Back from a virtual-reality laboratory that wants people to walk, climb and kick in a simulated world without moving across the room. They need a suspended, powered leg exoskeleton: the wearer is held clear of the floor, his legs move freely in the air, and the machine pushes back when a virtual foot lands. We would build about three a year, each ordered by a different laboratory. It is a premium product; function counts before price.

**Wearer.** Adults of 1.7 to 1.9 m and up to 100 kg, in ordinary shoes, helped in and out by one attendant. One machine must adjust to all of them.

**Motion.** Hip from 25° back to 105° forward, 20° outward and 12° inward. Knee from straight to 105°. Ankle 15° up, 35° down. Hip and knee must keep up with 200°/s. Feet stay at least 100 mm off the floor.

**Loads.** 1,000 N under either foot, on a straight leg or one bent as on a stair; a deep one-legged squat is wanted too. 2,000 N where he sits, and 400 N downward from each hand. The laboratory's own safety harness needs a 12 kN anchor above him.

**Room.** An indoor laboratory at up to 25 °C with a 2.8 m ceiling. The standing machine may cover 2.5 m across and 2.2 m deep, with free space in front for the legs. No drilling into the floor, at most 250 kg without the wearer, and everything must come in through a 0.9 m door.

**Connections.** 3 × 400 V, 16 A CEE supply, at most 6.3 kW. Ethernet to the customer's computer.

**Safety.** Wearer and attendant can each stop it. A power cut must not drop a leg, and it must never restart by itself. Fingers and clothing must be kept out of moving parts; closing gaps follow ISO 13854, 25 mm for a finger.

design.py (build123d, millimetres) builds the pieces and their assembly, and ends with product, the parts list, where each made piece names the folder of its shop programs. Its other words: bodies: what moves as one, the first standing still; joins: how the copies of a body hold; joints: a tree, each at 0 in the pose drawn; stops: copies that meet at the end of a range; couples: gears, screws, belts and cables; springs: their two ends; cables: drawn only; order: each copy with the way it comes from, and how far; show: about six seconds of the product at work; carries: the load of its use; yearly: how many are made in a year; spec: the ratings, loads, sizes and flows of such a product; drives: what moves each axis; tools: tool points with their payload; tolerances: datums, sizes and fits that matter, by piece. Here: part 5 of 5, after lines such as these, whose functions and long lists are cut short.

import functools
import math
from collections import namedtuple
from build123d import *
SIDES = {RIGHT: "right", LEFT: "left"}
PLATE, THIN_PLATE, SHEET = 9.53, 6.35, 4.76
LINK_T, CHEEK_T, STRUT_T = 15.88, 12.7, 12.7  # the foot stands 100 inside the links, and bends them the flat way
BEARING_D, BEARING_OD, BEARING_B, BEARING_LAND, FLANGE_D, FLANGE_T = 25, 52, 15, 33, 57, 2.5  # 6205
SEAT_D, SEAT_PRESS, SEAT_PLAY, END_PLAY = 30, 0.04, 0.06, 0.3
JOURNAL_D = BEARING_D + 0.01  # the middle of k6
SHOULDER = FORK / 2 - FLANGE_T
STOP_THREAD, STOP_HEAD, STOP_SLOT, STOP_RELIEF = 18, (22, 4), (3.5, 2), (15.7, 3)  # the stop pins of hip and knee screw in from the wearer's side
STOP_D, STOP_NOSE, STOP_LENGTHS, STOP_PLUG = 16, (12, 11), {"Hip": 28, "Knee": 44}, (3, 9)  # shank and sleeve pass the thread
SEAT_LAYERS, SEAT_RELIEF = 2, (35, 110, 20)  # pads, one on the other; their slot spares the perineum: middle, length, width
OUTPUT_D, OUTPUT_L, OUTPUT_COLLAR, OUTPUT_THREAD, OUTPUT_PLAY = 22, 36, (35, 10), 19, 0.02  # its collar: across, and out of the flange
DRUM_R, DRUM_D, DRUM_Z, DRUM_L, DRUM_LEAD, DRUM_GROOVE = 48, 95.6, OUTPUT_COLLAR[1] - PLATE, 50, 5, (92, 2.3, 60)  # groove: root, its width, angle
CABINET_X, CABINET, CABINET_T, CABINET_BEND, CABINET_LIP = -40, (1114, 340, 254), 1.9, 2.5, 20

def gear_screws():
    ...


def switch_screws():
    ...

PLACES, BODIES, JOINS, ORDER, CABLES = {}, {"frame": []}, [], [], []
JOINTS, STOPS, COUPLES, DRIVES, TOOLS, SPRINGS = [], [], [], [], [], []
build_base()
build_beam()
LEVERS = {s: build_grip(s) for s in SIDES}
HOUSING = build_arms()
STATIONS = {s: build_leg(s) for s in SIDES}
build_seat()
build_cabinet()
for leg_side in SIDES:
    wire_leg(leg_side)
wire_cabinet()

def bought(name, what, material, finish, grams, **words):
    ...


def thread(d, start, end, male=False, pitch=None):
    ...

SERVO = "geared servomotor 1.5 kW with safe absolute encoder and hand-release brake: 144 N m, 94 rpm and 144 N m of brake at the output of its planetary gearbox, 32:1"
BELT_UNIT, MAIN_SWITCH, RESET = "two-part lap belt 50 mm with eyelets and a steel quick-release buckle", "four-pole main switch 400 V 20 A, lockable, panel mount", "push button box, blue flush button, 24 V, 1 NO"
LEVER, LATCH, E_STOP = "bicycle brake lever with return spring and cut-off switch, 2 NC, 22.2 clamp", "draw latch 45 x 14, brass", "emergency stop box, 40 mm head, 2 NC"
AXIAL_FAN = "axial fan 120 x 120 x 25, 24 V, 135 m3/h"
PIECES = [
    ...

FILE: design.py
    bought("Spring eye", "eye bolt M6 x 30, DIN 444 B", "steel", "zinc steel", 11, threads=[thread(6, (0, 0, -12), (0, 0, -30), True)]),
    bought("Anchor eye", "anchor eye nut M12 for a safety harness, EN 795 type A", "stainless steel", "stainless steel", 170, threads=[thread(12, (0, 0, 0), (0, 0, 14))]),
    bought("Pelvis belt", BELT_UNIT, "fabric", "black fabric", 60, flexible=True), bought("Belt buckle", BELT_UNIT, "steel", "black paint", 150),
    bought("Cable wrap", "hook-and-loop strap 50 x 200", "fabric", "black fabric", 6, flexible=True),
    bought("Servo case", SERVO, "aluminium", "black paint", 8300, threads=[thread(6, (*p, -PLATE), (*p, -PLATE - 14)) for p in gear_screws()]),
    bought("Servo output", SERVO, "steel", "bright steel", 315, threads=[thread(8, (0, 0, DRUM_Z + OUTPUT_L), (0, 0, DRUM_Z + OUTPUT_L - OUTPUT_THREAD))]),
    bought("Key", "parallel key DIN6885 A 6 x 6 x 32, steel C45", "steel C45", "bright steel", 8.7),
    bought("Ankle bush", "flanged plain bush 10 x 12 x 7, flange 18, plastic", "filled pa6 with solid lubricant", "dark grey plastic", 0.56),
    bought("Ankle screw", "low-head shoulder screw 10 x 8, M8, with thread lock", "stainless steel", "stainless steel", 14, threads=[thread(8, (0, 0, 0), (0, 0, -9), True)]),
    bought("Lever body", LEVER, "aluminium", "black paint", 70), bought("Lever blade", LEVER, "aluminium", "aluminium", 25),
    bought("Grip plug", "handlebar end plug 22.2", "rubber", "black rubber", 5), bought("Grip grommet", "handlebar end plug 22.2 with a cable hole", "rubber", "black rubber", 5),
    bought("Brake release button", "bar-end push button 24 V, 2 NO, momentary, for a 22.2 handlebar", "rubber", "black rubber", 8),
    bought("Grip switch", "self-adhesive ribbon switch 24 V, 14 x 100, 2 NO, closed by a 3 N touch", "rubber", "black rubber", 6),
    bought("Blanking plug", "slotted blanking plug M18 x 1.5, nylon", "pa6", "light grey plastic", 3.5, threads=[thread(STOP_THREAD, (0, 0, 0), (0, 0, -STOP_PLUG[1]), True)]),
    bought("Latch base", LATCH, "brass", "brass", 6), bought("Latch lever", LATCH, "brass", "brass", 5), bought("Latch catch", "catch for " + LATCH, "brass", "brass", 2),
    *(bought(f"{name} shank strap {side}", "hook-and-loop cinch strap 25 x 600", "fabric", "#3a3d42 fabric", 15) for name in ("Upper", "Lower") for side in SIDES.values()),
    bought("Thigh strap", "two-part hook-and-loop strap 38 x 540 (2 x 270) with eyelets", "fabric", "black fabric", 24),
    bought("Instep strap", "polyester webbing strap 25 x 700", "fabric", "black fabric", 22, flexible=True), bought("Buckle", "cam buckle, a screw-on strap clamp for 25 mm webbing", "zinc", "nickel", 32),
    bought("Emergency stop base", E_STOP, "abs", "grey plastic", 71), bought("Emergency stop lid", E_STOP, "abs", "yellow plastic", 80), bought("Emergency stop button", E_STOP, "pa6", "red plastic", 14),
    bought("Servo drive", "servo drive 400 V 1.5 kW, EtherCAT, safe torque off, safely limited torque, safe brake control, with braking resistor and fan", "aluminium", "light grey plastic", 1500),
    bought("Fan frame", AXIAL_FAN, "pbt, glass-filled", "black plastic", 101.5), bought("Fan rotor", AXIAL_FAN, "pbt, glass-filled, on a steel ring magnet", "dark grey plastic", 70),
    bought("Top-hat rail", "top-hat rail 35 x 7.5 x 450, EN 60715", "mild steel", "zinc steel", 158),
    bought("Controller", "real-time controller 24 V 12 W, EtherCAT, Ethernet, 16 analogue inputs, 12 V sensor supply, rail clip", "PC", "light grey plastic", 600),
    bought("Motion monitor", "safe motion monitor 24 V for four axes, safe position, speed and torque over EtherCAT, safe inputs, relay outputs, rail clip", "PC", "yellow plastic", 300),
    bought("Main switch", MAIN_SWITCH, "abs", "grey plastic", 17),
    bought("Main switch body", MAIN_SWITCH, "pa6", "black plastic", 80, threads=[thread(4, (*p, -CABINET_T), (*p, -CABINET_T - 12)) for p in switch_screws()]),
    bought("Reset base", RESET, "abs", "grey plastic", 71), bought("Reset lid", RESET, "abs", "light grey plastic", 70), bought("Reset button", RESET, "pa6", "blue plastic", 3),
    bought("Host socket", "circular connector M12 D, 4 pins, panel, front mount, 250 V, 4 A", "brass", "nickel", 21, threads=[thread(16, (0, 0, 0), (0, 0, -15), True, 1.5)]),
    bought("Safety relay", "two-channel safety relay 24 V with monitored reset, rail clip", "PC", "yellow plastic", 190), bought("Power supply", "power supply 230 V to 24 V, 240 W, rail clip", "aluminium", "aluminium", 1000),
    bought("Mains filter", "three-phase mains filter 400 V 16 A, rail clip", "aluminium", "aluminium", 400), bought("Circuit breaker", "four-pole residual current circuit breaker, type B, with overcurrent trip, 400 V 16 A, rail clip", "PC", "white plastic", 440),
    bought("Mains inlet", "five-pole CEE mains inlet 400 V 16 A, IEC 60309", "pa6", "red plastic", 150), bought("Earth terminal", "earth ring terminal M4, 2.5 mm2", "copper", "tin", 1),
    bought("Frame earth terminal", "earth ring terminal M8, 2.5 mm2", "copper", "tin", 2),
]

product = {
    "name": "Suspended lower limb powered exoskeleton",
    "yearly": 3,
    "pieces": {name: entry for entries in PIECES for name, entry in entries.items()},
    "bodies": BODIES, "joins": JOINS, "joints": JOINTS, "stops": STOPS, "couples": COUPLES, "springs": SPRINGS, "drives": DRIVES, "tools": TOOLS,
    # Supply: 3 x 400 V, 16 A from the CEE inlet through main switch, breaker and filter to four 1.5 kW servo drives, and 230 V to the 24 V, 10 A supply; 2.5 mm2 cores, and a 4 x 1.5 mm2 lead from drive to drive.
    # 24 V feeds the controller (0.5 A), the safety relay (0.1 A), the motion monitor (0.2 A), the cabinet's fan (0.16 A, 4 mm lead) and each drive's logic, fan and brake output (1.5 A); the 6 mm leads from the supply to the relay and on to the drives have 1 mm2 cores.
    # The earth core goes to a screw of its own, and on to filter, supply and drives; a second screw and lead earth the frame.
    # Each motor, its encoder and its brake hang on their own drive by one 9 mm hybrid cable (4 x 0.5 mm2 and two pairs; 3.4 A, 4.7 A at the limit).
    # The controller gives 12 V, 50 mA to each sensor board through a 6 mm lead, and reads back the joint's angle and both load cells (2.5 mm leads to the board).
    # It also feeds and reads the angle sensors of both swings and both ankles (12 V, 20 mA, 4 mm leads). The computer that runs the virtual world reaches it by Ethernet, through the M12 socket.
    # The stop button, both grip switches, both grip levers and the motion monitor (4 mm leads) lie in both channels of the safety relay, which opens the drives' torque-off inputs; the brakes then close.
    # Hold to run: each grip switch is in series with its lever, so the drives run only while both hands hold the grips and neither pulls its lever. Only the attendant's reset button, on the front post, starts them again.
    # The button on top of the right grip goes to the motion monitor (4 mm lead): while it is held after a stop, all four brakes open with the torque still off. Without mains, each brake has a hand lever.
    # The motion monitor reads the motors' safe encoders and torques over the bus, and holds a checked set of limits for each wearer: each joint's range, hip flexion less knee flexion (the hamstrings; 70 degrees unless he is measured),
    # and each joint's torque (no more than bears his own weight). The hips' stop pins are set to him as well.
    # Bus, monitor, relay and brake take 0.1 s. The monitor adds that time and the braking way to each joint's angle (37 degrees at 240 a second, 7 at 60), so the speed it allows falls toward a limit:
    # it trips if the leg would come to rest beyond one, or with the foot, at any swing and ankle angle, within 150 mm of hip arm or beam.
    "cables": CABLES,
    "order": ORDER,
    "show": [{"move": {"left hip swing": 10, "left hip": -55, "left knee": -62, "left ankle": -8, "right hip": 75, "right knee": 90, "right ankle": 10}, "seconds": 1.4},
             {"move": {"right hip": 20, "right knee": 5, "right ankle": -10, "left hip": -65, "left knee": -30, "left ankle": 20}, "seconds": 1},
             {"move": {"left hip": 30, "left knee": 25, "left ankle": 0, "right hip": -20, "right knee": 10, "right ankle": 15, "right hip swing": 6}, "seconds": 1.2},
             {"move": {"left hip": 20, "left knee": -65, "left ankle": 15}, "seconds": 0.8},
             {"move": {f"{side} {joint}": 0 for side in SIDES.values() for joint in ("hip swing", "hip", "knee", "ankle")}, "seconds": 1.6}],
    # Both seats of a pulley are held close, so that its press of 0.04 is twice their scatter; the bearings sit on k6 and in H7.
    "tolerances": {"Joint shaft": {"general": "ISO 2768-mK", "features": [{"at": [(SEAT_D + SEAT_PRESS) / 2, 0, 0], "size": "js6"},
                                                                          *({"at": [JOURNAL_D / 2, 0, k * (SHOULDER + BEARING_B / 2)], "size": "js6"} for k in (-1, 1))]},
                   "Pulley": {"general": "ISO 2768-mK", "features": [{"at": [0, 0, 0], "size": "JS7"}]},
                   **{name: {"general": "ISO 2768-mK", "features": [{"at": [0, 0, z], "size": "H7"}]}
                      for name, z in (("Inner cheek", 0), ("Outer cheek", CHEEK_T / 2), ("Thigh link", LINK_T / 2), ("Shank link", LINK_T / 2))}},
    "carries": [{"on": [f"Seat pad-{SEAT_LAYERS}"], "newtons": 2000}],
    "spec": {"grams": 180000,
             "volts": 400, "watts": 6300,
             "loads": [*({"on": f"Foot plate-{k}", "newtons": 1000, "way": [0, 0, -1]} for k in (1, 2)),  # the wearer's whole weight on the straight leg, or on the bent one
                       *({"on": f"Grip-{k}", "newtons": 400, "way": [0, 0, -1]} for k in (1, 2))]},
}
